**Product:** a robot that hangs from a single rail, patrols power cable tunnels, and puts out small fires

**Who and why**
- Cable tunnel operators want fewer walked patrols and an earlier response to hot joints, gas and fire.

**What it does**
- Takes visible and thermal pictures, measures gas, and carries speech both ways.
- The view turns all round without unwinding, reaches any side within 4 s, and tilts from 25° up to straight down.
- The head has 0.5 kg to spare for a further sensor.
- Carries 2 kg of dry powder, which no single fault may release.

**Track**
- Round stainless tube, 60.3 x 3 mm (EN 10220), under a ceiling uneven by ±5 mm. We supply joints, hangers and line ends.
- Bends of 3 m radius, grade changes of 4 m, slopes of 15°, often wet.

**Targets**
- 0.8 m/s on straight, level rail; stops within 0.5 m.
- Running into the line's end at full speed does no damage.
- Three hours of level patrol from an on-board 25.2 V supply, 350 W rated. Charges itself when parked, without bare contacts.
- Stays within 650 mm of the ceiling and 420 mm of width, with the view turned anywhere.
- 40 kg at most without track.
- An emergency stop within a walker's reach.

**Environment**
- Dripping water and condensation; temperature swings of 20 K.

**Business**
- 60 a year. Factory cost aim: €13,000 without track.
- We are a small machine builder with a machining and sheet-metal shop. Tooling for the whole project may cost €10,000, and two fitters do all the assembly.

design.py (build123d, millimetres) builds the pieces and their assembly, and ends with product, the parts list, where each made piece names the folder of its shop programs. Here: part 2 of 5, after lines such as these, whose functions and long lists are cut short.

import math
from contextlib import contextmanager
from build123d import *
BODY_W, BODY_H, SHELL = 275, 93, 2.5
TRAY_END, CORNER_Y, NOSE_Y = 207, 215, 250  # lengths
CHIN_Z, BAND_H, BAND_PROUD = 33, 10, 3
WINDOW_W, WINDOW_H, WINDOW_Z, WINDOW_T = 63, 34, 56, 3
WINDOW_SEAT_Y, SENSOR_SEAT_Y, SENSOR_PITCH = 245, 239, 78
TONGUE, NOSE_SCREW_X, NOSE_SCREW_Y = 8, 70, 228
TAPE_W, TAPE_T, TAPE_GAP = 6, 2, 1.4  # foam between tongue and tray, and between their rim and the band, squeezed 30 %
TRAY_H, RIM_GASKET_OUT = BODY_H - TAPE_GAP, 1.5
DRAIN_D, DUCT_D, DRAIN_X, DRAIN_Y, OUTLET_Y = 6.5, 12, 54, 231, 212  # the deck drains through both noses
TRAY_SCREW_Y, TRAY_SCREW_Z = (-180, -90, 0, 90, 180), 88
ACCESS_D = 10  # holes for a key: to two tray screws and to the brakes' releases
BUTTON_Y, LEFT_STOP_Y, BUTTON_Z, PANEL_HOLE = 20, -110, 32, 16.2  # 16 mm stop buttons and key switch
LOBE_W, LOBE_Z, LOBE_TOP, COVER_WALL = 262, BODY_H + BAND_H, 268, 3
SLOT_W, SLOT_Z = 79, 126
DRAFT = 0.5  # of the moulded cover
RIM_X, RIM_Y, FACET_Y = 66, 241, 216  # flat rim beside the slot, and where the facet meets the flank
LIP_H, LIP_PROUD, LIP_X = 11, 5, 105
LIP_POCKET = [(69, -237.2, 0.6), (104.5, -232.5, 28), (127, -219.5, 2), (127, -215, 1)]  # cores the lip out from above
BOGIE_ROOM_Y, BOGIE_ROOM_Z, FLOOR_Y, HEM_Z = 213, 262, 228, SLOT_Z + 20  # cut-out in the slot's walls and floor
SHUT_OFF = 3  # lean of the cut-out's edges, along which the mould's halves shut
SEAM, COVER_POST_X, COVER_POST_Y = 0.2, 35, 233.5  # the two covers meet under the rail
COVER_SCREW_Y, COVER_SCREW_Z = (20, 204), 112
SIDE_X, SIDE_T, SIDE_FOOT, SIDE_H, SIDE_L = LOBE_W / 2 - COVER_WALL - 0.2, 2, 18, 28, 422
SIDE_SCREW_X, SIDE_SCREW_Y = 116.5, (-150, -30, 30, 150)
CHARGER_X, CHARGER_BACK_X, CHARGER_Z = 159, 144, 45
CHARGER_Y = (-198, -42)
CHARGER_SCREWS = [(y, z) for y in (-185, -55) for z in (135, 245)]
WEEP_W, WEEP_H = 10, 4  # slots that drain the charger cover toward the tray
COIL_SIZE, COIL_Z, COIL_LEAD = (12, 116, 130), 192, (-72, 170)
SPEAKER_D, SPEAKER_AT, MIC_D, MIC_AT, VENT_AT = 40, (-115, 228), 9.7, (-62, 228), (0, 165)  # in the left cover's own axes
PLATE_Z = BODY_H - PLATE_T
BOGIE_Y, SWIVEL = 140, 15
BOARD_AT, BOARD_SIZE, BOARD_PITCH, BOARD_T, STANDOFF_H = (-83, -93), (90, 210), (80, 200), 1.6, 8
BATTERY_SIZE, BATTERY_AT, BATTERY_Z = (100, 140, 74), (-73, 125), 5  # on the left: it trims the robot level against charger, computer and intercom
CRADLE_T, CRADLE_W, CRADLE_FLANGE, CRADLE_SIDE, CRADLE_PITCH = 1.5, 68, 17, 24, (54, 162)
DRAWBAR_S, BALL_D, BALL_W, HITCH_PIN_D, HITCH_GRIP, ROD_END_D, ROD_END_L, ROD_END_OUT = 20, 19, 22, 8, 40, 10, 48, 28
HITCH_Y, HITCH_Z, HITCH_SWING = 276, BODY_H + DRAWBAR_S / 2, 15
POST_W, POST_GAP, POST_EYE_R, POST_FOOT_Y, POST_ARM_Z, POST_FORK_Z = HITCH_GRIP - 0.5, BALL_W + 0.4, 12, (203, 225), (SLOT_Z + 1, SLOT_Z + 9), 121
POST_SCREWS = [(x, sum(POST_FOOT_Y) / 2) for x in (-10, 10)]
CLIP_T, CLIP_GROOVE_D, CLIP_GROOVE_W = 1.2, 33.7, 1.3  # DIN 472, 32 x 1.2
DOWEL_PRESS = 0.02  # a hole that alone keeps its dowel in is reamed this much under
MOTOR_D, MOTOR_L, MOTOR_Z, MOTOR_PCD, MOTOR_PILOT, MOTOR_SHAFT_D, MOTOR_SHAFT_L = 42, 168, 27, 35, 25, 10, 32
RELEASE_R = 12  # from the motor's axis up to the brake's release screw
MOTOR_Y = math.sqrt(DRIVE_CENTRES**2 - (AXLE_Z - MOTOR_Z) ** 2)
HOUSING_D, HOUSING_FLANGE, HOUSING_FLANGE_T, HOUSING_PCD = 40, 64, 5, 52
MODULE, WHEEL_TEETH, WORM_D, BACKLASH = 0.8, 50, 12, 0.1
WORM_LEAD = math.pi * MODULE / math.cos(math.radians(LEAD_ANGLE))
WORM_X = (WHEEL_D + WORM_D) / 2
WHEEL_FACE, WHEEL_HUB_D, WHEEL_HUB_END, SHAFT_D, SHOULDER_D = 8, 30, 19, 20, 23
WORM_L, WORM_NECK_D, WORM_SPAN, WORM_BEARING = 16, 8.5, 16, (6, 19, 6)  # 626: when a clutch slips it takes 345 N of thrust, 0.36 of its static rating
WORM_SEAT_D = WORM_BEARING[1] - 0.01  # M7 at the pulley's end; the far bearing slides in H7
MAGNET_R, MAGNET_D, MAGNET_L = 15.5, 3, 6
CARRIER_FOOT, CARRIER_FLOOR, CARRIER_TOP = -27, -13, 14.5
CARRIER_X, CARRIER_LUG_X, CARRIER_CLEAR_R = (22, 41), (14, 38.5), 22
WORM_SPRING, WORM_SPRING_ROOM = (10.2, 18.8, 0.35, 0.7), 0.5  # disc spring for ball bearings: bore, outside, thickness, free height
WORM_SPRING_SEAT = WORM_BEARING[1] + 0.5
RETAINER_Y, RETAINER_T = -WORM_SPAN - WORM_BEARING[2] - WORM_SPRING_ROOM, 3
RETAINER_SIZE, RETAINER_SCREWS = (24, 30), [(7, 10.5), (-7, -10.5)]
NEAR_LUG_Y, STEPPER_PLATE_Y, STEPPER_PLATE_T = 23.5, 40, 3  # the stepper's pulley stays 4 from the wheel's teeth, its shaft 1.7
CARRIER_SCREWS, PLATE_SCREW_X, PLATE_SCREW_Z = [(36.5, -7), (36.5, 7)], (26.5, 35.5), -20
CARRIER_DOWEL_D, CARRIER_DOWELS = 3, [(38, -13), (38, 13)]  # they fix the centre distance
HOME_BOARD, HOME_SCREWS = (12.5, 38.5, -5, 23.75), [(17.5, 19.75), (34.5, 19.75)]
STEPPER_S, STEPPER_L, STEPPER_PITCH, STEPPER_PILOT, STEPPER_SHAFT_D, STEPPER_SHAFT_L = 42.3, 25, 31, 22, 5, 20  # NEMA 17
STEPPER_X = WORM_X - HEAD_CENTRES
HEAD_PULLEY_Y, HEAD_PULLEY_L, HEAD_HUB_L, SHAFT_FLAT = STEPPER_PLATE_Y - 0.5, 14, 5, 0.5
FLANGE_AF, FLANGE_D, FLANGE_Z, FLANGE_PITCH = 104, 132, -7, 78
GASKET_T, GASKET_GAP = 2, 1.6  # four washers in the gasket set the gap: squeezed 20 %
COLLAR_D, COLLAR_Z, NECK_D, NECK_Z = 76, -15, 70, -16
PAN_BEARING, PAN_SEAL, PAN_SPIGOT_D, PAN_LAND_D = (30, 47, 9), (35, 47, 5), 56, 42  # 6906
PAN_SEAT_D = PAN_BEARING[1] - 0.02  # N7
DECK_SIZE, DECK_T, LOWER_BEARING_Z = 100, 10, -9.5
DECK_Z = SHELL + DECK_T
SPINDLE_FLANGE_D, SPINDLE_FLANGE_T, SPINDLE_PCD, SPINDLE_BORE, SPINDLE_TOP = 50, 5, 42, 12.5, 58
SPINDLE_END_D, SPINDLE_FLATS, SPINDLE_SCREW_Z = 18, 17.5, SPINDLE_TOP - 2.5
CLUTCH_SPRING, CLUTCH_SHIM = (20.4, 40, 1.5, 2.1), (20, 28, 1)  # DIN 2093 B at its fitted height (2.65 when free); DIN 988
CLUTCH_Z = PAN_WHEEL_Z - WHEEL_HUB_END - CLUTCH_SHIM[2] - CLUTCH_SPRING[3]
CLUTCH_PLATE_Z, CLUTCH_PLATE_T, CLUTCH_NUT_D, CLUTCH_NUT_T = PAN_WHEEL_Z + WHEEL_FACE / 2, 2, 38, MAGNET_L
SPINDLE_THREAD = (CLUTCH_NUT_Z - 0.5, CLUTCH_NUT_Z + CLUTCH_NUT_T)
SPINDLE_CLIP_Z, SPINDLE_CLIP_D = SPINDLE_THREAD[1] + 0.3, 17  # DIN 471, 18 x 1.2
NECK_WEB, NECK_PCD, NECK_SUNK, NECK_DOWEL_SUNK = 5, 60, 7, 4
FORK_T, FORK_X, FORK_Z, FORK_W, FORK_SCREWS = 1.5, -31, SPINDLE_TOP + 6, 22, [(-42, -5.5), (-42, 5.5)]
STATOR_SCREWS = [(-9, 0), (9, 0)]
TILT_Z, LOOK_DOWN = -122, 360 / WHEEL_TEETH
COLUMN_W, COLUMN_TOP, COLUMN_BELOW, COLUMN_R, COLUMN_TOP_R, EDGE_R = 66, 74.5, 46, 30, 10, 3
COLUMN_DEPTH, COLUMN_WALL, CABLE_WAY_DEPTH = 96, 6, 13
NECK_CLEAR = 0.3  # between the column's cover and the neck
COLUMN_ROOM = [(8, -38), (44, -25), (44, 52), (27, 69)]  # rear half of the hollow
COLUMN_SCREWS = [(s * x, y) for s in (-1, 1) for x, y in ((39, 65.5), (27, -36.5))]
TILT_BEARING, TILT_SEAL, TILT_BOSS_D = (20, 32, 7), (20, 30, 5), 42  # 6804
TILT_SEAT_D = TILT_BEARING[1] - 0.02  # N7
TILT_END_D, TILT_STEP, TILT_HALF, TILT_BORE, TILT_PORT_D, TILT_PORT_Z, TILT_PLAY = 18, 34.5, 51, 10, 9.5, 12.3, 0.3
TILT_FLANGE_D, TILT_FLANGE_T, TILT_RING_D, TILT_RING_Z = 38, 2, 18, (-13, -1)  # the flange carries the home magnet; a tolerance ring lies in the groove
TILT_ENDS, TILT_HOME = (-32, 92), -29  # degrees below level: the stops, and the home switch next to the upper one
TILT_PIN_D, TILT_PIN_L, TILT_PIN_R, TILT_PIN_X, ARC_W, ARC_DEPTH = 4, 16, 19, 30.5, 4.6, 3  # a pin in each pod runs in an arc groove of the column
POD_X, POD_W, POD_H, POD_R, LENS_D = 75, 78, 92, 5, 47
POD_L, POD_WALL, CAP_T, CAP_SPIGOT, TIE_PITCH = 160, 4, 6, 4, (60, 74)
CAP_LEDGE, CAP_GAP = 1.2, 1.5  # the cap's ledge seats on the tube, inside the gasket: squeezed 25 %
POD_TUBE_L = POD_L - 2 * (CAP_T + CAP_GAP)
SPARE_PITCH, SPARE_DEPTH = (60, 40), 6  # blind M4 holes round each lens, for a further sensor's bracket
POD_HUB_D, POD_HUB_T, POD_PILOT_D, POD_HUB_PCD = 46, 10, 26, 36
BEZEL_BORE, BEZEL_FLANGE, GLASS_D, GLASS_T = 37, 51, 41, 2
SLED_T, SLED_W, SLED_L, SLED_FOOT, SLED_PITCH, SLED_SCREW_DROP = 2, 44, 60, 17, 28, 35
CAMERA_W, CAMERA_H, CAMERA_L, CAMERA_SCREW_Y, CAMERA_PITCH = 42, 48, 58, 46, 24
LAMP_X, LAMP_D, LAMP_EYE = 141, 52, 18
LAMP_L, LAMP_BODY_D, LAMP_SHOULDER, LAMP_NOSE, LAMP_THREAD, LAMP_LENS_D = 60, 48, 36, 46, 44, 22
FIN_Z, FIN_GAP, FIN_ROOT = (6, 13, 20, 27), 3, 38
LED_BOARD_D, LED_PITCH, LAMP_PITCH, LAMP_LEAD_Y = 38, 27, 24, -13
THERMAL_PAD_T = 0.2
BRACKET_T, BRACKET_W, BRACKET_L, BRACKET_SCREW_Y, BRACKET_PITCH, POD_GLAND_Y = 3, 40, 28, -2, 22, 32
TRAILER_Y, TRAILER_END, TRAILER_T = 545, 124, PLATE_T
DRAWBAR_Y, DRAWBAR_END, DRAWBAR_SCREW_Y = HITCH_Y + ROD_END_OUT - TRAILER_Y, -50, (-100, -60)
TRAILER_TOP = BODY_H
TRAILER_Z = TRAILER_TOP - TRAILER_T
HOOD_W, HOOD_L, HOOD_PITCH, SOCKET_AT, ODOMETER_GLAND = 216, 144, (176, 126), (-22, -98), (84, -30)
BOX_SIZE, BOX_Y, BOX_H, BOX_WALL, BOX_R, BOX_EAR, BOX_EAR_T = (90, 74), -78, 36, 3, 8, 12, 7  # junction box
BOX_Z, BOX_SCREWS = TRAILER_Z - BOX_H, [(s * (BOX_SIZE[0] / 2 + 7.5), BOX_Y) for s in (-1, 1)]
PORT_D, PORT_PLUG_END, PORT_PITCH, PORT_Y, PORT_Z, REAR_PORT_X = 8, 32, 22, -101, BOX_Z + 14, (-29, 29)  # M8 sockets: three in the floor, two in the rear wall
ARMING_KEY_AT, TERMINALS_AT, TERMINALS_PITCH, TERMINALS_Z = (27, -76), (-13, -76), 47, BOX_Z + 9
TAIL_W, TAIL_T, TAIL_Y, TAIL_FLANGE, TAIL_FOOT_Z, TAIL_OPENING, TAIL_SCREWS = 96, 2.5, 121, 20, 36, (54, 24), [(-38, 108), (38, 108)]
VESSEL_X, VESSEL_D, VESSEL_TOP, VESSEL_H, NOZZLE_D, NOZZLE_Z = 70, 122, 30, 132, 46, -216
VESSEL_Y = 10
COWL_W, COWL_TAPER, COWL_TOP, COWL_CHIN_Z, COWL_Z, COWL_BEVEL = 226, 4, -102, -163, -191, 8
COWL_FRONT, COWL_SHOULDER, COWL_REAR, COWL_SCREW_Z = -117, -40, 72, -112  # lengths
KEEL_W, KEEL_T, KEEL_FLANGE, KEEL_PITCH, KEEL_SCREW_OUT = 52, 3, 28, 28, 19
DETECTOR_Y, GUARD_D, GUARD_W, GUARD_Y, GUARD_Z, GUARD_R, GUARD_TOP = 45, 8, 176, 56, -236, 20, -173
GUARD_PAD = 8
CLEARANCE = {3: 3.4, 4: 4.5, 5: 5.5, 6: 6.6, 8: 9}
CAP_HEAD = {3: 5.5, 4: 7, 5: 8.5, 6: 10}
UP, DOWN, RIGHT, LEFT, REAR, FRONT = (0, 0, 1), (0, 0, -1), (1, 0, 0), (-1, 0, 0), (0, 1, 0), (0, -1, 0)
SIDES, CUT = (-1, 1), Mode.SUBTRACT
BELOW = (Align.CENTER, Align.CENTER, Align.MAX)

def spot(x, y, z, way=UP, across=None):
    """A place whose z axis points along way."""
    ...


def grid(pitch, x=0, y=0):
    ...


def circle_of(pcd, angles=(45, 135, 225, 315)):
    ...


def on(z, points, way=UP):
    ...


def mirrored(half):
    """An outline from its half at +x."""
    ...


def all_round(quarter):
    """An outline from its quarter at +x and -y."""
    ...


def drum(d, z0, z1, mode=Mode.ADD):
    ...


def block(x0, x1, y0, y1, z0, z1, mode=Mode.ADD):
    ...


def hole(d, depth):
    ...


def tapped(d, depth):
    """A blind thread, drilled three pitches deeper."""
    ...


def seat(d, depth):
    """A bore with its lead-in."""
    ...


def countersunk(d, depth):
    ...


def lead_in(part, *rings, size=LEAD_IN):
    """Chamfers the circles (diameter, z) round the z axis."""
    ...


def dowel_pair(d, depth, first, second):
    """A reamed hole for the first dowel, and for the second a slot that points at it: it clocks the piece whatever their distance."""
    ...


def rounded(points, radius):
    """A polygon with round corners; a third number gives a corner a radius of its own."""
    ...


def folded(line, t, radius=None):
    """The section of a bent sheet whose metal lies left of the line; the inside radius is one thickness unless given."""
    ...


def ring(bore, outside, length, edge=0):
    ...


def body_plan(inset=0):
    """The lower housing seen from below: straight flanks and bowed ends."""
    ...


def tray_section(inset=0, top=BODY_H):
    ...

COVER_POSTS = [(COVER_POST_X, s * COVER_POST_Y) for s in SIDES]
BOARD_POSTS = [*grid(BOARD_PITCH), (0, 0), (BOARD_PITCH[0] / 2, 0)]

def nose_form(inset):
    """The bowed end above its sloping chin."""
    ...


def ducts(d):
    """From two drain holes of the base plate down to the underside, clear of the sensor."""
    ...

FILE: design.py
def make_nose():
    outside, lap = nose_form(0), SHELL + TAPE_GAP
    with BuildPart() as nose:
        add(outside)
        add(nose_form(SHELL) - ducts(DUCT_D), mode=CUT)
        add(ducts(DRAIN_D), mode=CUT)
        for inset, y0, y1 in ((1, TRAY_END, TRAY_END + 3), (lap, TRAY_END - TONGUE, TRAY_END)):  # tongue that laps inside the tray
            extrude(Pos(0, -y0) * (tray_section(inset, PLATE_Z - 0.3) - tray_section(lap + SHELL)), y1 - y0, dir=FRONT)
        block(-SENSOR_PITCH / 2 - 5, SENSOR_PITCH / 2 + 5, -WINDOW_SEAT_Y - 1, -SENSOR_SEAT_Y, WINDOW_Z - WINDOW_H / 2 - 3, WINDOW_Z + WINDOW_H / 2 + 3)
        block(-WINDOW_W / 2 - 3, WINDOW_W / 2 + 3, -WINDOW_SEAT_Y - 2.6, -SENSOR_SEAT_Y, WINDOW_Z - WINDOW_H / 2 - 3, WINDOW_Z + WINDOW_H / 2 + 3)
        for s in SIDES:
            block(s * (NOSE_SCREW_X - 6), s * (NOSE_SCREW_X + 6), -NOSE_SCREW_Y - 11, -NOSE_SCREW_Y + 6, PLATE_Z - 12, PLATE_Z)
        with BuildSketch(Plane.XZ.offset(WINDOW_SEAT_Y)):
            with Locations((0, WINDOW_Z)):
                RectangleRounded(WINDOW_W + 0.6, WINDOW_H + 0.6, 1.3)
        extrude(amount=10, mode=CUT)
        block(-WINDOW_W / 2 + 4, WINDOW_W / 2 - 4, -NOSE_Y, -SENSOR_SEAT_Y, WINDOW_Z - WINDOW_H / 2 + 4, WINDOW_Z + WINDOW_H / 2 - 4, CUT)
        with on(PLATE_Z, [(s * NOSE_SCREW_X, -NOSE_SCREW_Y) for s in SIDES]):
            hole(5, 9)
        with Locations(*[spot(s * SENSOR_PITCH / 2, -SENSOR_SEAT_Y, WINDOW_Z, REAR) for s in SIDES]):
            hole(4, 6.2)
    return nose.part


def make_window():
    with BuildPart() as window:
        with BuildSketch():
            RectangleRounded(WINDOW_W, WINDOW_H, 1)
        extrude(amount=WINDOW_T)
    return window.part


def lobe_plan(inset=0):
    """The front quarter of the lobes' outline, at +x."""
    mitre = math.tan(math.atan2(RIM_Y - FACET_Y, LOBE_W / 2 - RIM_X) / 2)
    return [(RIM_X - inset * mitre, inset - RIM_Y), (LOBE_W / 2 - inset, inset * (1 - mitre) / (1 + mitre) - FACET_Y)]


def make_band():
    """Bonded to the base plate all round, it is the rim of the wet deck."""
    with BuildPart() as band:
        with BuildSketch():
            add(body_plan(-BAND_PROUD))
            add(rounded(all_round(lobe_plan(COVER_WALL - 0.3)), 2), mode=CUT)
        extrude(amount=BAND_H)
    return band.part


def make_rim_gasket():
    """Bonded under the band, all round the base plate: the rims of tray and noses press into it."""
    with BuildPart() as gasket:
        with BuildSketch():
            add(body_plan(-RIM_GASKET_OUT))
            add(body_plan(SHELL + 0.05), mode=CUT)
        extrude(amount=TAPE_T)
    return gasket.part


def make_side_rail():
    """An angle along each edge of the base plate, to which a cover is screwed."""
    with BuildPart() as rail:
        extrude(Plane.XZ * folded([(SIDE_X - SIDE_FOOT, 0), (SIDE_X, 0), (SIDE_X, SIDE_H)], SIDE_T), SIDE_L / 2, both=True)
        with on(SIDE_T, [(SIDE_SCREW_X, y) for y in SIDE_SCREW_Y]):
            hole(CLEARANCE[4], SIDE_T)
        with Locations(*[spot(SIDE_X, s * y, COVER_SCREW_Z - BODY_H, RIGHT) for s in SIDES for y in COVER_SCREW_Y]):
            hole(5.4, SIDE_T)
    return rail.part


LEAN = Pos(LOBE_W / 2, 0, LOBE_Z) * Rot(0, -DRAFT, 0) * Pos(-LOBE_W / 2, 0, -LOBE_Z)  # of a cover's flank


def on_flank(y, z):
    return LEAN * spot(LOBE_W / 2, y, z, RIGHT)


COVER_FIXINGS = [(s * y, COVER_SCREW_Z) for s in SIDES for y in COVER_SCREW_Y]
FIXING_HOLES = [(CLEARANCE[4], [on_flank(*p) for p in COVER_FIXINGS]), (CLEARANCE[3], [spot(x, y, SLOT_Z - COVER_WALL, DOWN) for x, y in COVER_POSTS]),
                (ACCESS_D, [on_flank(BOGIE_Y - MOTOR_Y, BODY_H + MOTOR_Z + RELEASE_R)])]
RIGHT_COVER_HOLES = [*FIXING_HOLES, (CLEARANCE[4], [on_flank(*p) for p in CHARGER_SCREWS]), (10, [on_flank(*COIL_LEAD)])]
LEFT_COVER_HOLES = [*FIXING_HOLES, (4, [on_flank(*VENT_AT) * place for place in GridLocations(9, 9, 5, 5)]), (3, [on_flank(*MIC_AT)]),
                    (3, [on_flank(*SPEAKER_AT) * Pos(p) for p in [(0, 0), *circle_of(14, range(0, 360, 60)), *circle_of(28, range(0, 360, 30))]])]


def under_lip():
    """All that lies below the lips, whose undersides rise 2 degrees toward the ends."""
    slope, end = math.tan(math.radians(2)), NOSE_Y + 60
    height = [LOBE_TOP - LIP_H + (y - RIM_Y) * slope for y in (end, 0)]
    with BuildPart() as room:
        extrude(Plane.YZ * rounded([(end, LOBE_Z), (end, height[0]), (0, height[1]), (-end, height[0]), (-end, LOBE_Z)], 0), LOBE_W, both=True)
    return room.part


def lobes():
    """The outside of both covers, before the slot is cut."""
    base, height = Plane.XY.offset(LOBE_Z), LOBE_TOP - LOBE_Z
    rim, corner = lobe_plan()
    with BuildPart() as form:
        extrude(base * rounded(all_round([(*rim, 0), (LIP_X, LIP_PROUD - RIM_Y, 30), (LOBE_W / 2, -FACET_Y - LIP_PROUD)]), 6), height, taper=DRAFT)
        fillet(form.edges().group_by(Axis.Z)[-1], EDGE_R)
        add(under_lip(), mode=CUT)
        extrude(base * rounded(all_round([(*rim, 0), corner]), 4), height - 2 * EDGE_R, taper=DRAFT)
        for i, k in grid((2, 2)):
            extrude(Plane.XY.offset(LOBE_TOP) * rounded([(i * x, k * y, r) for x, y, r in LIP_POCKET], 0), COVER_WALL - LIP_H, taper=2, mode=CUT)
    return form.part


def slot_form(wall=0):
    """The slot for the rail and its hangers, with or without its walls."""
    x, floor, top = SLOT_W / 2 + wall, SLOT_Z - wall, LOBE_TOP + 1
    with BuildPart() as slot:
        extrude(Plane.XZ * rounded(mirrored([(x, floor, 1.5 + wall), (x + (top - floor) * math.tan(math.radians(DRAFT)), top)]), 0), NOSE_Y, both=True)
    return slot.part


def cover_form():
    """One lobe as a solid, from its flank to the seam."""
    with BuildPart() as form:
        add(lobes())
        add(slot_form(), mode=CUT)
        split(bisect_by=Plane((SEAM, 0, SLOT_Z), z_dir=Vector(RIGHT).rotate(Axis.Y, -DRAFT)))
    return form.part


def bogie_room():
    """The stepped cut-out in the slot's walls and floor."""
    lean = math.tan(math.radians(SHUT_OFF))
    edge = [(FLOOR_Y + (HEM_Z - LOBE_Z) * lean, LOBE_Z, 0), (FLOOR_Y, HEM_Z), (BOGIE_ROOM_Y + (BOGIE_ROOM_Z - HEM_Z) * lean, HEM_Z), (BOGIE_ROOM_Y, BOGIE_ROOM_Z)]
    with BuildPart() as room:
        extrude(Plane.YZ * rounded(mirrored(edge), 3), RIM_X, both=True)
    return room.part


def cover_blank():
    """The moulding that both covers are drilled from. The slot's wall is cut away, so that it comes off sideways while the robot hangs on the rail."""
    with BuildPart() as hollow:
        extrude(Plane.XY.offset(LOBE_Z) * rounded(all_round(lobe_plan(COVER_WALL)), 3), LOBE_TOP - COVER_WALL - LOBE_Z, taper=DRAFT)
        add(slot_form(COVER_WALL), mode=CUT)
        _, *walls, roof = hollow.edges().group_by(Axis.Z)
        slot_corners = [e for level in walls for e in level if abs(e.center().X) < SLOT_W / 2 + 2 * COVER_WALL and abs(e.center().Y) > FLOOR_Y]
        fillet([*roof, *slot_corners], COVER_WALL / 2)
    with BuildPart() as blank:
        add(cover_form())
        add(hollow.part, mode=CUT)
        add(bogie_room(), mode=CUT)
    return blank.part


def drilled_cover(holes):
    with BuildPart() as cover:
        add(cover_blank())
        for d, places in holes:
            with Locations(*places):
                drum(d, -COVER_WALL - 0.5, 0.5, CUT)
    return cover.part


def make_right_cover():
    """The charger is screwed to its flank."""
    return drilled_cover(RIGHT_COVER_HOLES)


def make_left_cover():
    """Has the holes of loudspeaker, microphone and gas vent; it is fitted turned end for end."""
    return drilled_cover(LEFT_COVER_HOLES)


def make_charger_cover():
    """Houses the receiver coil on the right lobe, and hangs past the band."""
    (y0, y1), wall, flank = CHARGER_Y, SHELL, LOBE_W / 2
    with BuildPart() as cover:
        block(flank, CHARGER_X, y0, y1, CHARGER_Z, LOBE_TOP)
        fillet(cover.edges().filter_by(Axis.X) + cover.faces().sort_by(Axis.X)[-1].edges(), EDGE_R)
        block(flank, CHARGER_BACK_X, y0, y1, CHARGER_Z, LOBE_Z + 1, CUT)
        block(flank, CHARGER_X - wall, y0 + wall, y1 - wall, LOBE_Z + 1 + wall, LOBE_TOP - wall, CUT)
        block(CHARGER_BACK_X + wall, CHARGER_X - wall, y0 + wall, y1 - wall, CHARGER_Z + wall, LOBE_TOP - wall, CUT)
        for y in (y0 + wall, y1 - wall - WEEP_W):  # one at each end of the floor, for either slope
            block(CHARGER_BACK_X, CHARGER_BACK_X + wall, y, y + WEEP_W, CHARGER_Z + wall, CHARGER_Z + wall + WEEP_H, CUT)
        with Locations(*[spot(flank, y, z, LEFT) for y, z in CHARGER_SCREWS]):
            drum(11, flank - CHARGER_X + 1, 0)
            hole(5, 9)
        with Locations(*[spot(CHARGER_X, y, TRAY_SCREW_Z, RIGHT) for y in TRAY_SCREW_Y if y0 < y < y1]):  # sleeves through which two tray screws come out
            drum(ACCESS_D + 2 * wall, CHARGER_BACK_X - CHARGER_X, 0)
            hole(ACCESS_D, CHARGER_X - CHARGER_BACK_X)
    return cover.part


def make_cradle():
    """The battery lies in it, and two foam pads press it down."""
    t, height = CRADLE_T, PLATE_Z - BATTERY_Z
    left, right = [s * (BATTERY_SIZE[0] / 2 + 0.5 + t) for s in SIDES]
    y = BATTERY_SIZE[1] / 2 + 0.5
    hat = [(y + CRADLE_FLANGE, height - t), (y + t, height - t), (y + t, -t)]
    with BuildPart() as cradle:
        extrude(Plane.YZ * folded([(-a, b) for a, b in hat] + hat[::-1], t), CRADLE_W / 2, both=True)
        extrude(Plane.XZ * folded([(left, CRADLE_SIDE), (left, -t), (right, -t), (right, CRADLE_SIDE)], t), y - 20, both=True)
        with on(height, grid(CRADLE_PITCH)):
            hole(CLEARANCE[4], t)
    return cradle.part


def make_hitch_post():
    """A gooseneck with a fork for the trailer's ball; the pin goes in from the side, well under the rail."""
    (front, heel), (under, top), near, far = POST_FOOT_Y, POST_ARM_Z, HITCH_Y - POST_EYE_R, HITCH_Y + POST_EYE_R
    with BuildPart() as post:
        with BuildSketch(Plane.YZ):
            add(rounded([(front, BODY_H, 0), (heel, BODY_H, 0), (heel, under), (near, under), (near, HITCH_Z, 0), (far, HITCH_Z, 0), (far, top, 10), (front, top, 10)], 5.5))
            with Locations((HITCH_Y, HITCH_Z)):
                Circle(POST_EYE_R)
                Circle((HITCH_PIN_D + 0.1) / 2, mode=CUT)
        extrude(amount=POST_W / 2, both=True)
        block(-POST_GAP / 2, POST_GAP / 2, near - 1, far + 1, HITCH_Z - POST_EYE_R, POST_FORK_Z, CUT)
        with on(BODY_H, POST_SCREWS, DOWN):
            tapped(6, 14)
    return post.part


def make_controller_board():
    with BuildPart() as board:
        with BuildSketch():
            RectangleRounded(*BOARD_SIZE, 3)
            with Locations(*BOARD_POSTS):
                Circle(1.6, mode=CUT)
        extrude(amount=BOARD_T)
    return board.part


# ---------------------------------------------------------------- worm drive
def worm_blank(grinding_stock=0):
    journal, far = WORM_BEARING[0] + grinding_stock, -WORM_SPAN - WORM_BEARING[2]
    with BuildPart() as blank:
        drum(journal, far, HEAD_PULLEY_Y)
        drum(WORM_NECK_D, -WORM_SPAN, WORM_SPAN)
        drum(WORM_D + 2 * MODULE, -WORM_L / 2, WORM_L / 2)
        lead_in(blank, (journal, far), (journal, HEAD_PULLEY_Y), size=0.3)
        lead_in(blank, *[(WORM_D + 2 * MODULE, s * WORM_L / 2) for s in SIDES], size=2.5 * MODULE)  # blunts the thread's ends
    return blank.part


def make_worm():
    """One right-hand start; the thread's crest faces -x at z = 0."""
    slope, root, past = math.tan(math.radians(20)), WORM_D / 2 - 1.25 * MODULE, WORM_D / 2 + 1.5 * MODULE
    section = [(r, s * (WORM_LEAD / 4 + (r - WORM_D / 2) * slope)) for r, s in ((root, -1), (past, -1), (past, 1), (root, 1))]
    turn = Solid.sweep(Plane.XZ * rounded(section, 0), Edge.make_helix(WORM_LEAD, WORM_LEAD, WORM_D / 2), is_frenet=True)
    with BuildPart() as worm:
        add(worm_blank())
        for k in range(-4, 4):
            add(Pos(0, 0, k * WORM_LEAD) * turn, mode=CUT)
        block(-WORM_D, WORM_D, SHAFT_FLAT - WORM_BEARING[0] / 2, -WORM_D, HEAD_PULLEY_Y - HEAD_HUB_L - 1, HEAD_PULLEY_Y, CUT)
    return worm.part


def make_worm_carrier():
    bore, bearing_end = WORM_BEARING[1], WORM_SPAN + WORM_BEARING[2]
    with BuildPart() as carrier:
        block(*CARRIER_X, RETAINER_Y, STEPPER_PLATE_Y, CARRIER_FOOT, CARRIER_FLOOR)
        block(*CARRIER_LUG_X, RETAINER_Y, -WORM_SPAN + 1, CARRIER_FOOT, CARRIER_TOP)
        block(*CARRIER_LUG_X, WORM_SPAN, NEAR_LUG_Y, CARRIER_FOOT, CARRIER_TOP)
        block(CARRIER_LUG_X[0], CARRIER_X[1], RETAINER_Y, NEAR_LUG_Y, CARRIER_FOOT, CARRIER_FLOOR)
        drum(2 * CARRIER_CLEAR_R, CARRIER_FOOT, CARRIER_TOP, CUT)
        fillet([e for e in carrier.edges().filter_by(Axis.Z) if abs(e.center().X - CARRIER_X[0]) + abs(e.center().Y - NEAR_LUG_Y) < 0.01], 5.5)
        with Locations(spot(WORM_X, RETAINER_Y, 0, FRONT)):
            hole(WORM_SPRING_SEAT, WORM_SPRING_ROOM)
            hole(bore, -RETAINER_Y)
            hole(WORM_SEAT_D, bearing_end - RETAINER_Y)
            hole(bore - 3, NEAR_LUG_Y - RETAINER_Y)
        with Locations(*[spot(WORM_X + x, RETAINER_Y, z, FRONT) for x, z in RETAINER_SCREWS]):
            hole(3, 1 - RETAINER_Y - WORM_SPAN)
        with Locations(*[spot(x, STEPPER_PLATE_Y, PLATE_SCREW_Z, REAR) for x in PLATE_SCREW_X]):
            tapped(3, 7)
        with on(CARRIER_FLOOR, CARRIER_SCREWS):
            hole(CLEARANCE[4], -CARRIER_FOOT)
        with on(CARRIER_FLOOR, CARRIER_DOWELS):
            hole(CARRIER_DOWEL_D, -CARRIER_FOOT)
        with on(CARRIER_TOP, HOME_SCREWS):
            tapped(3, 4.2)
    return carrier.part


def make_worm_retainer():
    """Takes the worm's thrust, and backs the disc spring that takes up its end play."""
    with BuildPart() as retainer:
        with BuildSketch():
            RectangleRounded(*RETAINER_SIZE, 3)
            with Locations(*RETAINER_SCREWS):
                Circle(CLEARANCE[3] / 2, mode=CUT)
        extrude(amount=RETAINER_T)
    return retainer.part

def make_stepper_plate():
    """Its two slots tension the belt."""
    half = STEPPER_S / 2
    with BuildPart() as plate:
        with BuildSketch():
            add(rounded([(STEPPER_X - half, CARRIER_FOOT + 1), (CARRIER_X[1], CARRIER_FOOT + 1), (CARRIER_X[1], CARRIER_FLOOR), (STEPPER_X + half, half), (STEPPER_X - half, half)], 3))
            with Locations((STEPPER_X, 0)):
                Circle(STEPPER_PILOT / 2 + 0.15, mode=CUT)
                with GridLocations(STEPPER_PITCH, STEPPER_PITCH, 2, 2):
                    Circle(CLEARANCE[3] / 2, mode=CUT)
            with Locations(*[(x, PLATE_SCREW_Z) for x in PLATE_SCREW_X]):
                SlotCenterToCenter(1.5, CLEARANCE[3], mode=CUT)
        extrude(amount=STEPPER_PLATE_T)
    return plate.part


def make_home_board():
    """Mounted with its parts toward the wheel, so that its y is the drive's -y."""
    x0, x1, y0, y1 = HOME_BOARD
    with BuildPart() as board:
        with BuildSketch():
            with Locations(((x0 + x1) / 2, -(y0 + y1) / 2)):
                RectangleRounded(x1 - x0, y1 - y0, 1)
            with Locations(*[(x, -y) for x, y in HOME_SCREWS]):
                Circle(1.6, mode=CUT)
        extrude(amount=BOARD_T)
    return board.part


# ---------------------------------------------------------------- pan base and column
def flange_outline(screw_hole=CLEARANCE[6]):
    with BuildSketch() as outline:
        Circle(FLANGE_D / 2)
        Rectangle(FLANGE_AF, FLANGE_AF, mode=Mode.INTERSECT)
        with Locations(*grid((FLANGE_PITCH, FLANGE_PITCH))):
            Circle(screw_hole / 2, mode=CUT)
    return outline.sketch


def make_pan_housing():
    bore, width = PAN_SEAT_D, PAN_BEARING[2]
    with BuildPart() as housing:
        extrude(Plane.XY.offset(FLANGE_Z) * flange_outline(), -GASKET_GAP - FLANGE_Z)
        drum(COLLAR_D, COLLAR_Z, FLANGE_Z)
        drum(PAN_SPIGOT_D - 0.05, FLANGE_Z, DECK_Z)
        drum(PAN_LAND_D, COLLAR_Z, DECK_Z, CUT)
        drum(bore, DECK_Z - width, DECK_Z, CUT)
        drum(bore, COLLAR_Z, LOWER_BEARING_Z + width, CUT)
        lead_in(housing, (bore, DECK_Z), (bore, COLLAR_Z), (PAN_SPIGOT_D - 0.05, DECK_Z))
        lead_in(housing, (COLLAR_D, COLLAR_Z), size=1.5)
    return housing.part


def make_flange_gasket():
    with BuildPart() as gasket:
        extrude(flange_outline(12.5), GASKET_T)
        drum(PAN_SPIGOT_D + 0.5, 0, GASKET_T, CUT)
    return gasket.part


def pan_xy(points):
    """From the worm drive's axes to the robot's: the pan worm lies in front of its wheel."""
    return [(y, -x) for x, y in points]


def make_pan_deck():
    with BuildPart() as deck:
        with BuildSketch():
            RectangleRounded(DECK_SIZE, DECK_SIZE, 8)
        extrude(amount=-DECK_T)
        seat(PAN_SPIGOT_D, DECK_T)
        for d, points in ((6, grid((FLANGE_PITCH, FLANGE_PITCH))), (4, pan_xy(CARRIER_SCREWS)), (3, FORK_SCREWS), (CARRIER_DOWEL_D, pan_xy(CARRIER_DOWELS))):
            with on(0, points):
                hole(d, DECK_T)
    return deck.part


def make_pan_spindle():
    """Two flats key the clutch plate; the slip ring's plugs pass through its bore."""
    foot = NECK_Z - SPINDLE_FLANGE_T
    with BuildPart() as spindle:
        drum(SPINDLE_END_D, foot, SPINDLE_TOP)
        drum(SHAFT_D, SPINDLE_CLIP_Z, SPINDLE_CLIP_Z + CLIP_GROOVE_W, CUT)
        drum(SPINDLE_CLIP_D, foot, SPINDLE_TOP)
        drum(SPINDLE_FLANGE_D - 0.05, foot, NECK_Z)
        drum(PAN_SEAL[0], foot, LOWER_BEARING_Z)
        drum(PAN_BEARING[0], foot, DECK_Z - 0.5)
        drum(SHAFT_D, foot, SPINDLE_THREAD[1])
        drum(SPINDLE_BORE, foot, SPINDLE_TOP, CUT)
        lead_in(spindle, (PAN_SEAL[0], LOWER_BEARING_Z), (PAN_BEARING[0], DECK_Z - 0.5), (SHAFT_D, SPINDLE_THREAD[1]), (SPINDLE_END_D, SPINDLE_TOP), (SPINDLE_FLANGE_D - 0.05, foot))
        for s in SIDES:
            block(-SHAFT_D, SHAFT_D, s * SPINDLE_FLATS / 2, s * SHAFT_D, CLUTCH_PLATE_Z - 0.5, SPINDLE_TOP, CUT)
        with on(NECK_Z, circle_of(SPINDLE_PCD)):
            hole(3, SPINDLE_FLANGE_T)
        with Locations(spot(-SPINDLE_END_D / 2, 0, SPINDLE_SCREW_Z, LEFT)):
            hole(3, SPINDLE_END_D / 2)
    return spindle.part


def make_thrust_collar():
    """Stands on the upper bearing's inner ring and carries the rim of the clutch spring."""
    height, outside = CLUTCH_Z - DECK_Z, CLUTCH_SPRING[1] + 2
    with BuildPart() as collar:
        drum(PAN_SEAL[0], 0, height)
        drum(outside, 1, height)
        drum(SHAFT_D + 0.1, 0, height, CUT)
        lead_in(collar, (SHAFT_D + 0.1, 0), (outside, height))
    return collar.part


def make_clutch_plate():
    """Keyed to the spindle: the wheel slips on it, and so never drags the nut."""
    with BuildPart() as plate:
        drum(CLUTCH_NUT_D, 0, CLUTCH_PLATE_T)
        with BuildSketch():
            Circle(SHAFT_D / 2 + 0.1)
            Rectangle(2 * SHAFT_D, SPINDLE_FLATS + 0.2, mode=Mode.INTERSECT)
        extrude(amount=CLUTCH_PLATE_T, mode=CUT)
    return plate.part


CLUTCH_NUT_HOLES = circle_of(2 * MAGNET_R, (90, 270))


def make_clutch_nut():
    """M20 x 1, turned by a pin spanner, locked by a set screw and backed by a circlip. It carries the home magnet, so home is still found after the wheel has slipped."""
    with BuildPart() as nut:
        drum(CLUTCH_NUT_D, 0, CLUTCH_NUT_T)
        drum(SHAFT_D, 0, CLUTCH_NUT_T, CUT)
        lead_in(nut, (CLUTCH_NUT_D, 0), (CLUTCH_NUT_D, CLUTCH_NUT_T))
        with on(CLUTCH_NUT_T, CLUTCH_NUT_HOLES):
            hole(4, CLUTCH_NUT_T)
        with on(CLUTCH_NUT_T, [(MAGNET_R, 0)]):
            hole(MAGNET_D + 0.05, CLUTCH_NUT_T)
        with Locations(spot(-CLUTCH_NUT_D / 2, 0, CLUTCH_NUT_T / 2, LEFT)):
            hole(3, CLUTCH_NUT_D / 2)
    return nut.part


def make_bearing_spacer():
    return ring(PAN_BEARING[0] + 0.1, PAN_SEAL[0], DECK_Z - LOWER_BEARING_Z - 2 * PAN_BEARING[2], 0.3)


NECK_DOWELS = circle_of(NECK_PCD, (70, 110))


def make_neck():
    foot, web = TILT_Z + COLUMN_TOP, NECK_Z - SPINDLE_FLANGE_T
    with BuildPart() as neck:
        drum(NECK_D, foot, NECK_Z)
        drum(SPINDLE_FLANGE_D, web, NECK_Z, CUT)
        drum(SPINDLE_FLANGE_D, foot, web - NECK_WEB, CUT)
        drum(20, foot, NECK_Z, CUT)
        lead_in(neck, (SPINDLE_FLANGE_D, NECK_Z), (NECK_D, NECK_Z), size=0.3)
        lead_in(neck, (NECK_D, foot), size=1.5)
        with on(NECK_Z, circle_of(NECK_PCD)):
            hole(CAP_HEAD[4] + 0.5, NECK_SUNK)
            hole(CLEARANCE[4], NECK_Z - foot)
        with on(web, circle_of(SPINDLE_PCD)):
            hole(CLEARANCE[3], NECK_WEB)
        with on(foot, NECK_DOWELS, DOWN):
            hole(3, 5)
    return neck.part


def make_slip_ring_fork():
    """Keeps the slip ring's stator from turning."""
    with BuildPart() as fork:
        extrude(Plane.XZ * folded([(2 - DECK_SIZE / 2, 0), (FORK_X, 0), (FORK_X, FORK_Z - DECK_Z), (14, FORK_Z - DECK_Z)], FORK_T), FORK_W / 2, both=True)
        with on(FORK_T, FORK_SCREWS):
            hole(CLEARANCE[3], FORK_T)
        for d, points in ((7.5, [(0, 0)]), (CLEARANCE[3], STATOR_SCREWS)):
            with on(FORK_Z - DECK_Z + FORK_T, points):
                hole(d, FORK_T)
    return fork.part


def column_outline(top=COLUMN_TOP):
    """Across the tilt axis: x to the rear, y up."""
    return rounded(mirrored([(COLUMN_DEPTH / 2, -COLUMN_BELOW, COLUMN_R), (COLUMN_DEPTH / 2, top)]), COLUMN_TOP_R)


def stop_groove():
    play = math.degrees((ARC_W - TILT_PIN_D) / 2 / TILT_PIN_R)
    with BuildSketch() as groove:
        with BuildLine(mode=Mode.PRIVATE) as path:
            CenterArc((0, 0), TILT_PIN_R, TILT_ENDS[0] + play, TILT_ENDS[1] - TILT_ENDS[0] - 2 * play)
        SlotArc(path.wire(), ARC_W)
    return groove.sketch


def tilt_bearing_boss(side):
    """The boss inside a flank of the column, with the seats of bearing and seal, and outside it the groove that ends the tilt."""
    with Locations(spot(0, 0, side * WHEEL_HUB_END, (0, 0, -side))):
        drum(TILT_BOSS_D, WHEEL_HUB_END + 1 - COLUMN_W / 2, 0)
        seat(TILT_SEAT_D, TILT_BEARING[2])
        hole(TILT_SEAL[1], TILT_BEARING[2] + TILT_SEAL[2] + 0.5)
        hole(SHAFT_D + 2, COLUMN_W)
    extrude(Plane.XY.offset(side * COLUMN_W / 2) * stop_groove(), ARC_DEPTH, both=True, mode=CUT)


def make_column():
    half = COLUMN_W / 2
    with BuildPart() as column:
        extrude(Plane.XY.offset(-half) * column_outline(), COLUMN_W - COLUMN_WALL)
        fillet(column.edges().group_by(Axis.Z)[0], EDGE_R)
        extrude(Plane.XY.offset(CARRIER_FOOT) * rounded(mirrored(COLUMN_ROOM), 7), COLUMN_W, mode=CUT)
        tilt_bearing_boss(-1)
        with on(half - COLUMN_WALL, COLUMN_SCREWS):
            tapped(4, 9)
        for d, points in ((4, CARRIER_SCREWS), (CARRIER_DOWEL_D - DOWEL_PRESS, CARRIER_DOWELS)):
            with on(CARRIER_FOOT, points):
                hole(d, COLUMN_WALL)
        with BuildSketch(Plane.XZ.offset(-COLUMN_TOP)):  # cable way from the neck
            with Locations((-12, 0)):
                SlotOverall(40, 20)
        extrude(amount=CABLE_WAY_DEPTH, mode=CUT)
        with Locations(*[spot(y, COLUMN_TOP, x, REAR) for x, y in circle_of(NECK_PCD)]):
            hole(4, COLUMN_WALL + 1)
        dowel_pair(3, NECK_DOWEL_SUNK, *[spot(y, COLUMN_TOP, x, REAR) for x, y in NECK_DOWELS])
    return column.part


def make_column_cover():
    """Its spigot alone locates it, and lines up the two tilt bearings; the joint is sealed with liquid gasket."""
    half = COLUMN_W / 2
    with BuildPart() as cover:
        extrude(Plane.XY.offset(half) * column_outline(COLUMN_TOP - NECK_CLEAR), -COLUMN_WALL)
        fillet(cover.edges().group_by(Axis.Z)[-1], EDGE_R)
        with BuildSketch(Plane.XY.offset(half - COLUMN_WALL)):
            add(rounded(mirrored(COLUMN_ROOM), 7))
            offset(amount=-0.05)
        extrude(amount=-2)
        tilt_bearing_boss(1)
        with on(half, COLUMN_SCREWS):
            countersunk(4, COLUMN_WALL)
    return cover.part


SET_SCREW_X = POD_X - POD_W / 2 + POD_WALL + POD_HUB_T / 2
TILT_MAGNET = circle_of(2 * MAGNET_R, [-TILT_HOME])


def make_tilt_shaft():
    """Hollow: the cables come in at its side and leave at both ends."""
    with BuildPart() as shaft:
        drum(TILT_END_D - 0.03, -TILT_HALF, TILT_HALF)
        drum(SHAFT_D, -TILT_STEP, TILT_STEP)
        drum(SHOULDER_D, *TILT_RING_Z, CUT)
        drum(TILT_RING_D, *TILT_RING_Z)
        drum(SHOULDER_D, WHEEL_FACE / 2, WHEEL_HUB_END - TILT_PLAY)
        drum(TILT_FLANGE_D, WHEEL_FACE / 2, WHEEL_FACE / 2 + TILT_FLANGE_T)
        drum(TILT_BORE, -TILT_HALF, TILT_HALF, CUT)
        lead_in(shaft, *[(d, s * z) for s in SIDES for d, z in ((TILT_END_D - 0.03, TILT_HALF), (SHAFT_D, TILT_STEP))])
        with on(WHEEL_FACE / 2 + TILT_FLANGE_T, TILT_MAGNET):
            hole(MAGNET_D + 0.05, TILT_FLANGE_T)
        with Locations(spot(-SHOULDER_D / 2, 0, TILT_PORT_Z, LEFT)):
            hole(TILT_PORT_D, SHOULDER_D / 2)
        for s in SIDES:
            block(-SHAFT_D, 1 - TILT_END_D / 2, -SHAFT_D, SHAFT_D, s * SET_SCREW_X - 3.5, s * SET_SCREW_X + 3.5, CUT)
    return shaft.part


# ---------------------------------------------------------------- pods and lamps
def pod_section(wall=POD_WALL):
    with BuildSketch() as section:
        RectangleRounded(POD_W, POD_H, POD_R)
        RectangleRounded(POD_W - 2 * wall, POD_H - 2 * wall, POD_R - wall, mode=CUT)
    return section.sketch


def make_pod_tube():
    """Along y; the hub is in its -x wall and the lamp on its +x wall."""
    with BuildPart() as tube:
        extrude(Plane.XZ * pod_section(), POD_TUBE_L / 2, both=True)
        with Locations(spot(-POD_W / 2, 0, 0, LEFT)):
            hole(POD_PILOT_D, POD_WALL)
            with on(0, circle_of(POD_HUB_PCD)):
                countersunk(4, POD_WALL)
        with Locations(spot(-POD_W / 2, TILT_PIN_R, 0, LEFT)):
            hole(TILT_PIN_D + 0.1, POD_WALL)
        with Locations(*[spot(POD_W / 2, BRACKET_SCREW_Y, s * BRACKET_PITCH / 2, RIGHT) for s in SIDES]):
            hole(4, POD_WALL)
        with Locations(spot(POD_W / 2, POD_GLAND_Y, 0, RIGHT)):
            hole(8, POD_WALL)
    return tube.part


def make_pod_hub():
    """Its flange lies inside the pod's wall, at z = 0."""
    nose = TILT_STEP - (POD_X - POD_W / 2 + POD_WALL)
    with BuildPart() as hub:
        drum(POD_HUB_D, 0, POD_HUB_T)
        drum(POD_PILOT_D - 0.05, nose, 0)
        drum(TILT_END_D, nose, POD_HUB_T, CUT)
        lead_in(hub, (POD_PILOT_D - 0.05, nose), (POD_HUB_D, POD_HUB_T))
        lead_in(hub, (TILT_END_D, nose), size=0.3)
        with on(POD_HUB_T, circle_of(POD_HUB_PCD)):
            hole(4, POD_HUB_T)
        with on(0, [(TILT_PIN_R, 0)], DOWN):
            hole(TILT_PIN_D, TILT_PIN_X + TILT_PIN_L - (POD_X - POD_W / 2 + POD_WALL))
        with Locations(spot(-POD_HUB_D / 2, 0, POD_HUB_T / 2, LEFT)):
            hole(6, POD_HUB_D / 2)
    return hub.part


def pod_cap():
    with BuildPart() as cap:
        with BuildSketch():
            RectangleRounded(POD_W, POD_H, POD_R)
        extrude(amount=CAP_T)
        chamfer(cap.edges().group_by(Axis.Z)[-1], 1)
        for inset, depth in ((POD_WALL - CAP_LEDGE, CAP_GAP), (POD_WALL + 0.25, CAP_SPIGOT)):
            with BuildSketch():
                RectangleRounded(POD_W - 2 * inset, POD_H - 2 * inset, 3)
            extrude(amount=-depth)
    return cap.part


FRONT_CAP_SCREWS = grid(TIE_PITCH) + [(s * SLED_PITCH / 2, -SLED_SCREW_DROP) for s in SIDES]


def make_front_cap():
    with BuildPart() as cap:
        add(pod_cap())
        with on(-CAP_SPIGOT, [(0, 0)], DOWN):
            hole(BEZEL_FLANGE + 0.5, 2)
            hole(LENS_D, CAP_SPIGOT + CAP_T)
        with on(-CAP_SPIGOT, FRONT_CAP_SCREWS, DOWN):
            tapped(3, 6)
        with on(CAP_T, grid(SPARE_PITCH)):
            tapped(4, SPARE_DEPTH)
    return cap.part


def make_rear_cap():
    with BuildPart() as cap:
        add(pod_cap())
        with BuildSketch(Plane.XY.offset(-CAP_SPIGOT)):
            RectangleRounded(TIE_PITCH[0] - 8, TIE_PITCH[1] - 8, 8)
        extrude(amount=CAP_SPIGOT + CAP_T / 2, mode=CUT)
        with on(CAP_T, grid(TIE_PITCH)):
            hole(CLEARANCE[3], CAP_T + CAP_SPIGOT)
    return cap.part


def make_pod_gasket():
    with BuildPart() as gasket:
        extrude(pod_section(POD_WALL - CAP_LEDGE - 0.3), GASKET_T)
    return gasket.part


def make_lens_bezel():
    """Bonded into the front cap from behind, with the window bonded into it."""
    with BuildPart() as bezel:
        drum(LENS_D - 0.1, -CAP_SPIGOT, CAP_T)
        drum(BEZEL_FLANGE, -CAP_SPIGOT, 2 - CAP_SPIGOT)
        drum(BEZEL_BORE, -CAP_SPIGOT, CAP_T, CUT)
        drum(GLASS_D + 0.2, -CAP_SPIGOT, GLASS_T, CUT)
        lead_in(bezel, (BEZEL_BORE, CAP_T), size=2.5)
        lead_in(bezel, (LENS_D - 0.1, CAP_T), (GLASS_D + 0.2, -CAP_SPIGOT))
    return bezel.part


def make_sled():
    """y = 0 lies on the front cap, z = 0 on the optical axis."""
    shelf = -CAMERA_H / 2
    with BuildPart() as sled:
        extrude(Plane.YZ * folded([(SLED_L, shelf), (0, shelf), (0, shelf - SLED_FOOT)], SLED_T), SLED_W / 2, both=True)
        with on(shelf, [(s * CAMERA_PITCH / 2, CAMERA_SCREW_Y) for s in SIDES]):
            hole(CLEARANCE[3], SLED_T)
        with Locations(*[spot(s * SLED_PITCH / 2, 0, -SLED_SCREW_DROP, FRONT) for s in SIDES]):
            hole(CLEARANCE[3], SLED_T)
    return sled.part


def make_lamp_bracket():
    """In the pod's axes, like the tube."""
    wall, back, x = POD_W / 2, LAMP_L - POD_L / 2, LAMP_X - POD_X
    with BuildPart() as bracket:
        extrude(folded([(wall, back + BRACKET_L), (wall, back), (x + 5.5, back)], BRACKET_T), BRACKET_W / 2, both=True)
        with Locations(*[spot(wall, BRACKET_SCREW_Y, s * BRACKET_PITCH / 2, LEFT) for s in SIDES]):
            hole(CLEARANCE[4], BRACKET_T)
        with Locations(*[spot(x, back, s * LAMP_PITCH / 2, FRONT) for s in SIDES]):
            hole(CLEARANCE[4], BRACKET_T)
    return bracket.part


def make_lamp_body():
    """A finned heat sink; the bezel screws onto its nose, M44 x 1, over an O-ring."""
    with BuildPart() as body:
        drum(LAMP_BODY_D, 0, LAMP_SHOULDER)
        for z in FIN_Z:
            drum(LAMP_BODY_D, z, z + FIN_GAP, CUT)
        drum(FIN_ROOT, 0, LAMP_SHOULDER)
        drum(LAMP_THREAD - 1.8, LAMP_SHOULDER, LAMP_NOSE)
        drum(LAMP_THREAD, LAMP_SHOULDER + 2.5, LAMP_NOSE)
        lead_in(body, (LAMP_THREAD, LAMP_NOSE), (LAMP_BODY_D, 0))
        with on(LAMP_NOSE, [(s * LED_PITCH / 2, 0) for s in SIDES]):
            tapped(3, 6)
        with on(0, [(s * LAMP_PITCH / 2, 0) for s in SIDES], DOWN):
            tapped(4, 9)
        with on(0, [(0, LAMP_LEAD_Y)], DOWN):
            hole(8, 9)
            hole(6.8, LAMP_NOSE)
    return body.part


def make_lamp_bezel():
    lens_z = LAMP_L - 7
    with BuildPart() as bezel:
        drum(LAMP_D, LAMP_SHOULDER, LAMP_L)
        drum(LAMP_THREAD, LAMP_SHOULDER, lens_z - 2, CUT)
        drum(LAMP_THREAD + 0.6, LAMP_SHOULDER, LAMP_SHOULDER + 3, CUT)
        drum(LAMP_THREAD + 0.6, lens_z - 5, lens_z - 2, CUT)
        drum(LAMP_LENS_D + 0.2, LAMP_SHOULDER, lens_z + GLASS_T, CUT)
        drum(LAMP_EYE, LAMP_SHOULDER, LAMP_L, CUT)
        with on(LAMP_L, [(0, 0)]):
            Cone(LAMP_EYE / 2, LAMP_D / 2 - 3, 4, align=BELOW, mode=CUT)
        lead_in(bezel, (LAMP_D, LAMP_L), size=1)
        lead_in(bezel, (LAMP_THREAD + 0.6, LAMP_SHOULDER), size=0.3)
    return bezel.part


def lamp_board_plan():
    with BuildSketch() as plan:
        Circle(LED_BOARD_D / 2)
        with GridLocations(LED_PITCH, 0, 2, 1):
            Circle(1.6, mode=CUT)
        with Locations((0, LAMP_LEAD_Y)):
            Circle(2.5, mode=CUT)
    return plan.sketch


def make_lamp_board():
    with BuildPart() as board:
        extrude(lamp_board_plan(), BOARD_T)
    return board.part


def make_thermal_pad():
    """Passes the lamp board's heat to the body, and keeps its live copper off the metal"""
    with BuildPart() as pad:
        extrude(lamp_board_plan(), THERMAL_PAD_T)
    return pad.part


# ---------------------------------------------------------------- fire trailer
KEEL_SCREWS = [(s * KEEL_PITCH / 2, y) for s in SIDES for y in (COWL_FRONT - KEEL_SCREW_OUT, COWL_REAR + KEEL_SCREW_OUT)]
HOOD_SCREWS = [(x, y) for x, y in grid(HOOD_PITCH) if x > 0]
PORTS = {"left igniter": spot(-PORT_PITCH, PORT_Y, BOX_Z, DOWN), "right igniter": spot(PORT_PITCH, PORT_Y, BOX_Z, DOWN), "flame detector": spot(0, PORT_Y, BOX_Z, DOWN),
         **{name: spot(x, BOX_Y + BOX_SIZE[1] / 2, PORT_Z, REAR) for name, x in zip(("tail sensor", "odometer"), REAR_PORT_X)}}


def make_drawbar():
    """Bolted to the trailer plate: with its one axle and the ball at this bar's end, the trailer hangs like a semi-trailer."""
    with BuildPart() as bar:
        block(-DRAWBAR_S / 2, DRAWBAR_S / 2, DRAWBAR_Y, DRAWBAR_END, 0, DRAWBAR_S)
        with Locations(spot(0, DRAWBAR_Y, DRAWBAR_S / 2, FRONT)):
            tapped(ROD_END_D, ROD_END_L - ROD_END_OUT + 3)
        with on(0, [(0, y) for y in DRAWBAR_SCREW_Y], DOWN):
            hole(6, DRAWBAR_S)
    return bar.part


def make_trailer_plate():
    """Its rear edge meets the buffer."""
    side, end, tongue = HOOD_W / 2 + 4, HOOD_L / 2 + 4, KEEL_W / 2 + 10
    outline = [(tongue, COWL_FRONT - KEEL_FLANGE - 2), (BOX_SIZE[0] / 2 + 3, BOX_Y - BOX_SIZE[1] / 2 - 2), (side, -end), (side, end), (TAIL_W / 2 + 4, TRAILER_END)]
    with BuildPart() as plate:
        extrude(rounded(mirrored(outline), 10), -TRAILER_T)
        with on(-TRAILER_T, [(0, 0)], DOWN):
            seat(HOUSING_D, TRAILER_T)
        for d, points in ((CLEARANCE[6], [(0, y) for y in DRAWBAR_SCREW_Y]), (CLEARANCE[4], grid(HOOD_PITCH)), (4, circle_of(HOUSING_PCD) + TAIL_SCREWS + BOX_SCREWS), (5, KEEL_SCREWS),
                          (8, [ODOMETER_GLAND]), (10, [(s * VESSEL_X, VESSEL_Y) for s in SIDES]), (12, [SOCKET_AT])):
            with on(0, points):
                hole(d, TRAILER_T)
    return plate.part


def box_plan(inset=0):
    with BuildSketch() as plan:
        with Locations((0, BOX_Y)):
            RectangleRounded(BOX_SIZE[0] - 2 * inset, BOX_SIZE[1] - 2 * inset, BOX_R - inset)
    return plan.sketch


def make_junction_box():
    """Closes over the back of the trailer's socket and holds every joint of its wiring. Its ears seat on the plate outside the gasket, and set its squeeze"""
    rim = TRAILER_Z - TAPE_GAP
    with BuildPart() as box:
        extrude(Plane.XY.offset(BOX_Z) * box_plan(), rim - BOX_Z)
        with BuildSketch(Plane((0, BOX_Y, rim))):
            SlotCenterToCenter(2 * BOX_SCREWS[1][0], BOX_EAR + 4)
        extrude(amount=TAPE_GAP - BOX_EAR_T)
        extrude(Plane.XY.offset(BOX_Z + BOX_WALL) * box_plan(BOX_WALL), BOX_H, mode=CUT)
        with on(TRAILER_Z, BOX_SCREWS):
            drum(BOX_EAR, -TAPE_GAP, 0)
            hole(CLEARANCE[4], BOX_EAR_T)
        with on(TERMINALS_Z, [(TERMINALS_AT[0] + s * TERMINALS_PITCH / 2, TERMINALS_AT[1]) for s in SIDES]):
            drum(9, BOX_Z + BOX_WALL - TERMINALS_Z, 0)
            hole(4, 6.2)
        for d, places in ((PORT_D + 0.3, PORTS.values()), (PANEL_HOLE + 0.1, [spot(*ARMING_KEY_AT, BOX_Z, DOWN)])):
            with Locations(*places):
                hole(d, BOX_WALL)
    return box.part


def make_box_gasket():
    with BuildPart() as gasket:
        with BuildSketch():
            add(box_plan(-1))
            add(box_plan(BOX_WALL + 1), mode=CUT)
        extrude(amount=TAPE_T)
    return gasket.part


def make_tail_plate():
    """Carries the obstacle sensor that looks ahead when the trailer leads"""
    with BuildPart() as plate:
        extrude(Plane.YZ * folded([(TAIL_Y, TAIL_FOOT_Z), (TAIL_Y, TRAILER_Z), (TAIL_Y - TAIL_FLANGE, TRAILER_Z)], TAIL_T), TAIL_W / 2, both=True)
        with on(TRAILER_Z, TAIL_SCREWS):
            hole(CLEARANCE[4], TAIL_T)
        with BuildSketch(Plane((0, TAIL_Y, WINDOW_Z), x_dir=RIGHT, z_dir=FRONT)):
            RectangleRounded(*TAIL_OPENING, 4)
            with GridLocations(SENSOR_PITCH, 0, 2, 1):
                Circle(3 / 2)
        extrude(amount=TAIL_T, mode=CUT)
    return plate.part


def make_trailer_hood():
    """One of two small lobes over the trailer's bogie; it comes off sideways"""
    height = LOBE_TOP - TRAILER_TOP
    with BuildPart() as hood:
        block(-HOOD_W / 2, HOOD_W / 2, -HOOD_L / 2, HOOD_L / 2, 0, height)
        fillet(hood.edges().filter_by_position(Axis.Z, 1, height), 2 * EDGE_R)
        with BuildSketch():
            RectangleRounded(HOOD_W - 2 * SHELL, HOOD_L - 2 * SHELL, 4)
        extrude(amount=height - 2 * SHELL, mode=CUT)
        split(bisect_by=Plane.YZ.offset(SLOT_W / 2))
        with on(0, HOOD_SCREWS, DOWN):
            block(-7, 7, -7, 7, -12, 0)
            hole(5, 9)
    return hood.part


def cowl_side(inset=0, top=COWL_TOP):
    """The cowl's line along the rail: (y, z) from its front top round to its rear top."""
    slope = math.atan2(COWL_CHIN_Z - COWL_Z, COWL_SHOULDER - COWL_FRONT)
    return [(COWL_FRONT + inset, top), (COWL_FRONT + inset, COWL_CHIN_Z + inset * math.tan(math.pi / 4 - slope / 2)),
            (COWL_SHOULDER + inset * math.tan(slope / 2), COWL_Z + inset), (COWL_REAR - inset, COWL_Z + inset), (COWL_REAR - inset, top)]


def cowl_form(inset):
    """A faceted tub with a swept prow; the edge between prow and chin is bevelled."""
    tip, heel = Vector(KEEL_W / 2, COWL_FRONT, COWL_CHIN_Z), Vector(COWL_W / 2 - 7, COWL_SHOULDER, COWL_Z)
    prow = (heel - tip).cross(Vector(UP)).normalized()
    chin = Vector(RIGHT).cross(Vector(0, tip.Y - heel.Y, tip.Z - heel.Z)).normalized()
    flank = Vector(math.cos(math.radians(COWL_TAPER)), 0, -math.sin(math.radians(COWL_TAPER)))
    with BuildPart() as form:
        side = cowl_side(inset)
        extrude(Plane.YZ * rounded([(*side[0], 0), *side[1:-1], (*side[-1], 0)], COVER_WALL + 1 - inset), COWL_W, both=True)
        for point, way, depth in ((tip, prow, inset), (Vector(COWL_W / 2, 0, COWL_TOP), flank, inset), (tip, (prow + chin).normalized(), inset + COWL_BEVEL * 0.7)):
            for s in SIDES:
                outward = Vector(s * way.X, way.Y, way.Z)
                split(bisect_by=Plane(Vector(s * point.X, point.Y, point.Z) - outward * depth, z_dir=outward), keep=Keep.BOTTOM)
    return form.part


def make_cowl():
    """Guards the discharge heads; the nozzles look out beneath it."""
    with BuildPart() as cowl:
        add(cowl_form(0))
        add(cowl_form(COVER_WALL), mode=CUT)
        for s in SIDES:  # pads under the guard's nuts
            block(s * (GUARD_W / 2 - 16), s * (GUARD_W / 2 + 17), GUARD_Y - 16, COWL_REAR - 2, COWL_Z + 2, COWL_Z + GUARD_PAD)
        with Locations(*[spot(s * KEEL_PITCH / 2, y, COWL_SCREW_Z, way) for s in SIDES for y, way in ((COWL_FRONT, FRONT), (COWL_REAR, REAR))]):
            drum(11, -10, -1)
            hole(5, 8)
        for d, points in ((NOZZLE_D + 4, [(s * VESSEL_X, VESSEL_Y) for s in SIDES]), (CLEARANCE[8], [(s * GUARD_W / 2, GUARD_Y) for s in SIDES]), (PANEL_HOLE + 0.3, [(0, DETECTOR_Y)])):
            with on(COWL_Z, points, DOWN):
                hole(d, GUARD_PAD)
    return cowl.part


def make_keel():
    """A stirrup that hangs from the trailer plate and carries the cowl."""
    line = cowl_side(-KEEL_T, TRAILER_Z - KEEL_T)
    line = [(COWL_FRONT - KEEL_FLANGE, line[0][1]), *line, (COWL_REAR + KEEL_FLANGE, line[0][1])]
    with BuildPart() as keel:
        extrude(Plane.YZ * folded(line, KEEL_T), KEEL_W / 2, both=True)
        with on(TRAILER_Z, KEEL_SCREWS):
            hole(CLEARANCE[5], KEEL_T)
        with Locations(*[spot(s * KEEL_PITCH / 2, y, COWL_SCREW_Z, way) for s in SIDES for y, way in ((COWL_FRONT, REAR), (COWL_REAR, FRONT))]):
            hole(CLEARANCE[4], KEEL_T)
        with on(COWL_Z, [(0, DETECTOR_Y)]):
            hole(PANEL_HOLE + 0.3, KEEL_T)
    return keel.part


def make_guard():
    """A hoop behind the nozzles, with M8 ends."""
    with BuildPart() as guard:
        with BuildLine(Plane.XZ) as path:
            FilletPolyline((-GUARD_W / 2, GUARD_TOP), (-GUARD_W / 2, GUARD_Z), (GUARD_W / 2, GUARD_Z), (GUARD_W / 2, GUARD_TOP), radius=GUARD_R)
        with BuildSketch(Plane((-GUARD_W / 2, 0, GUARD_TOP))):
            Circle(GUARD_D / 2)
        sweep(path=path.wire())
    return guard.part
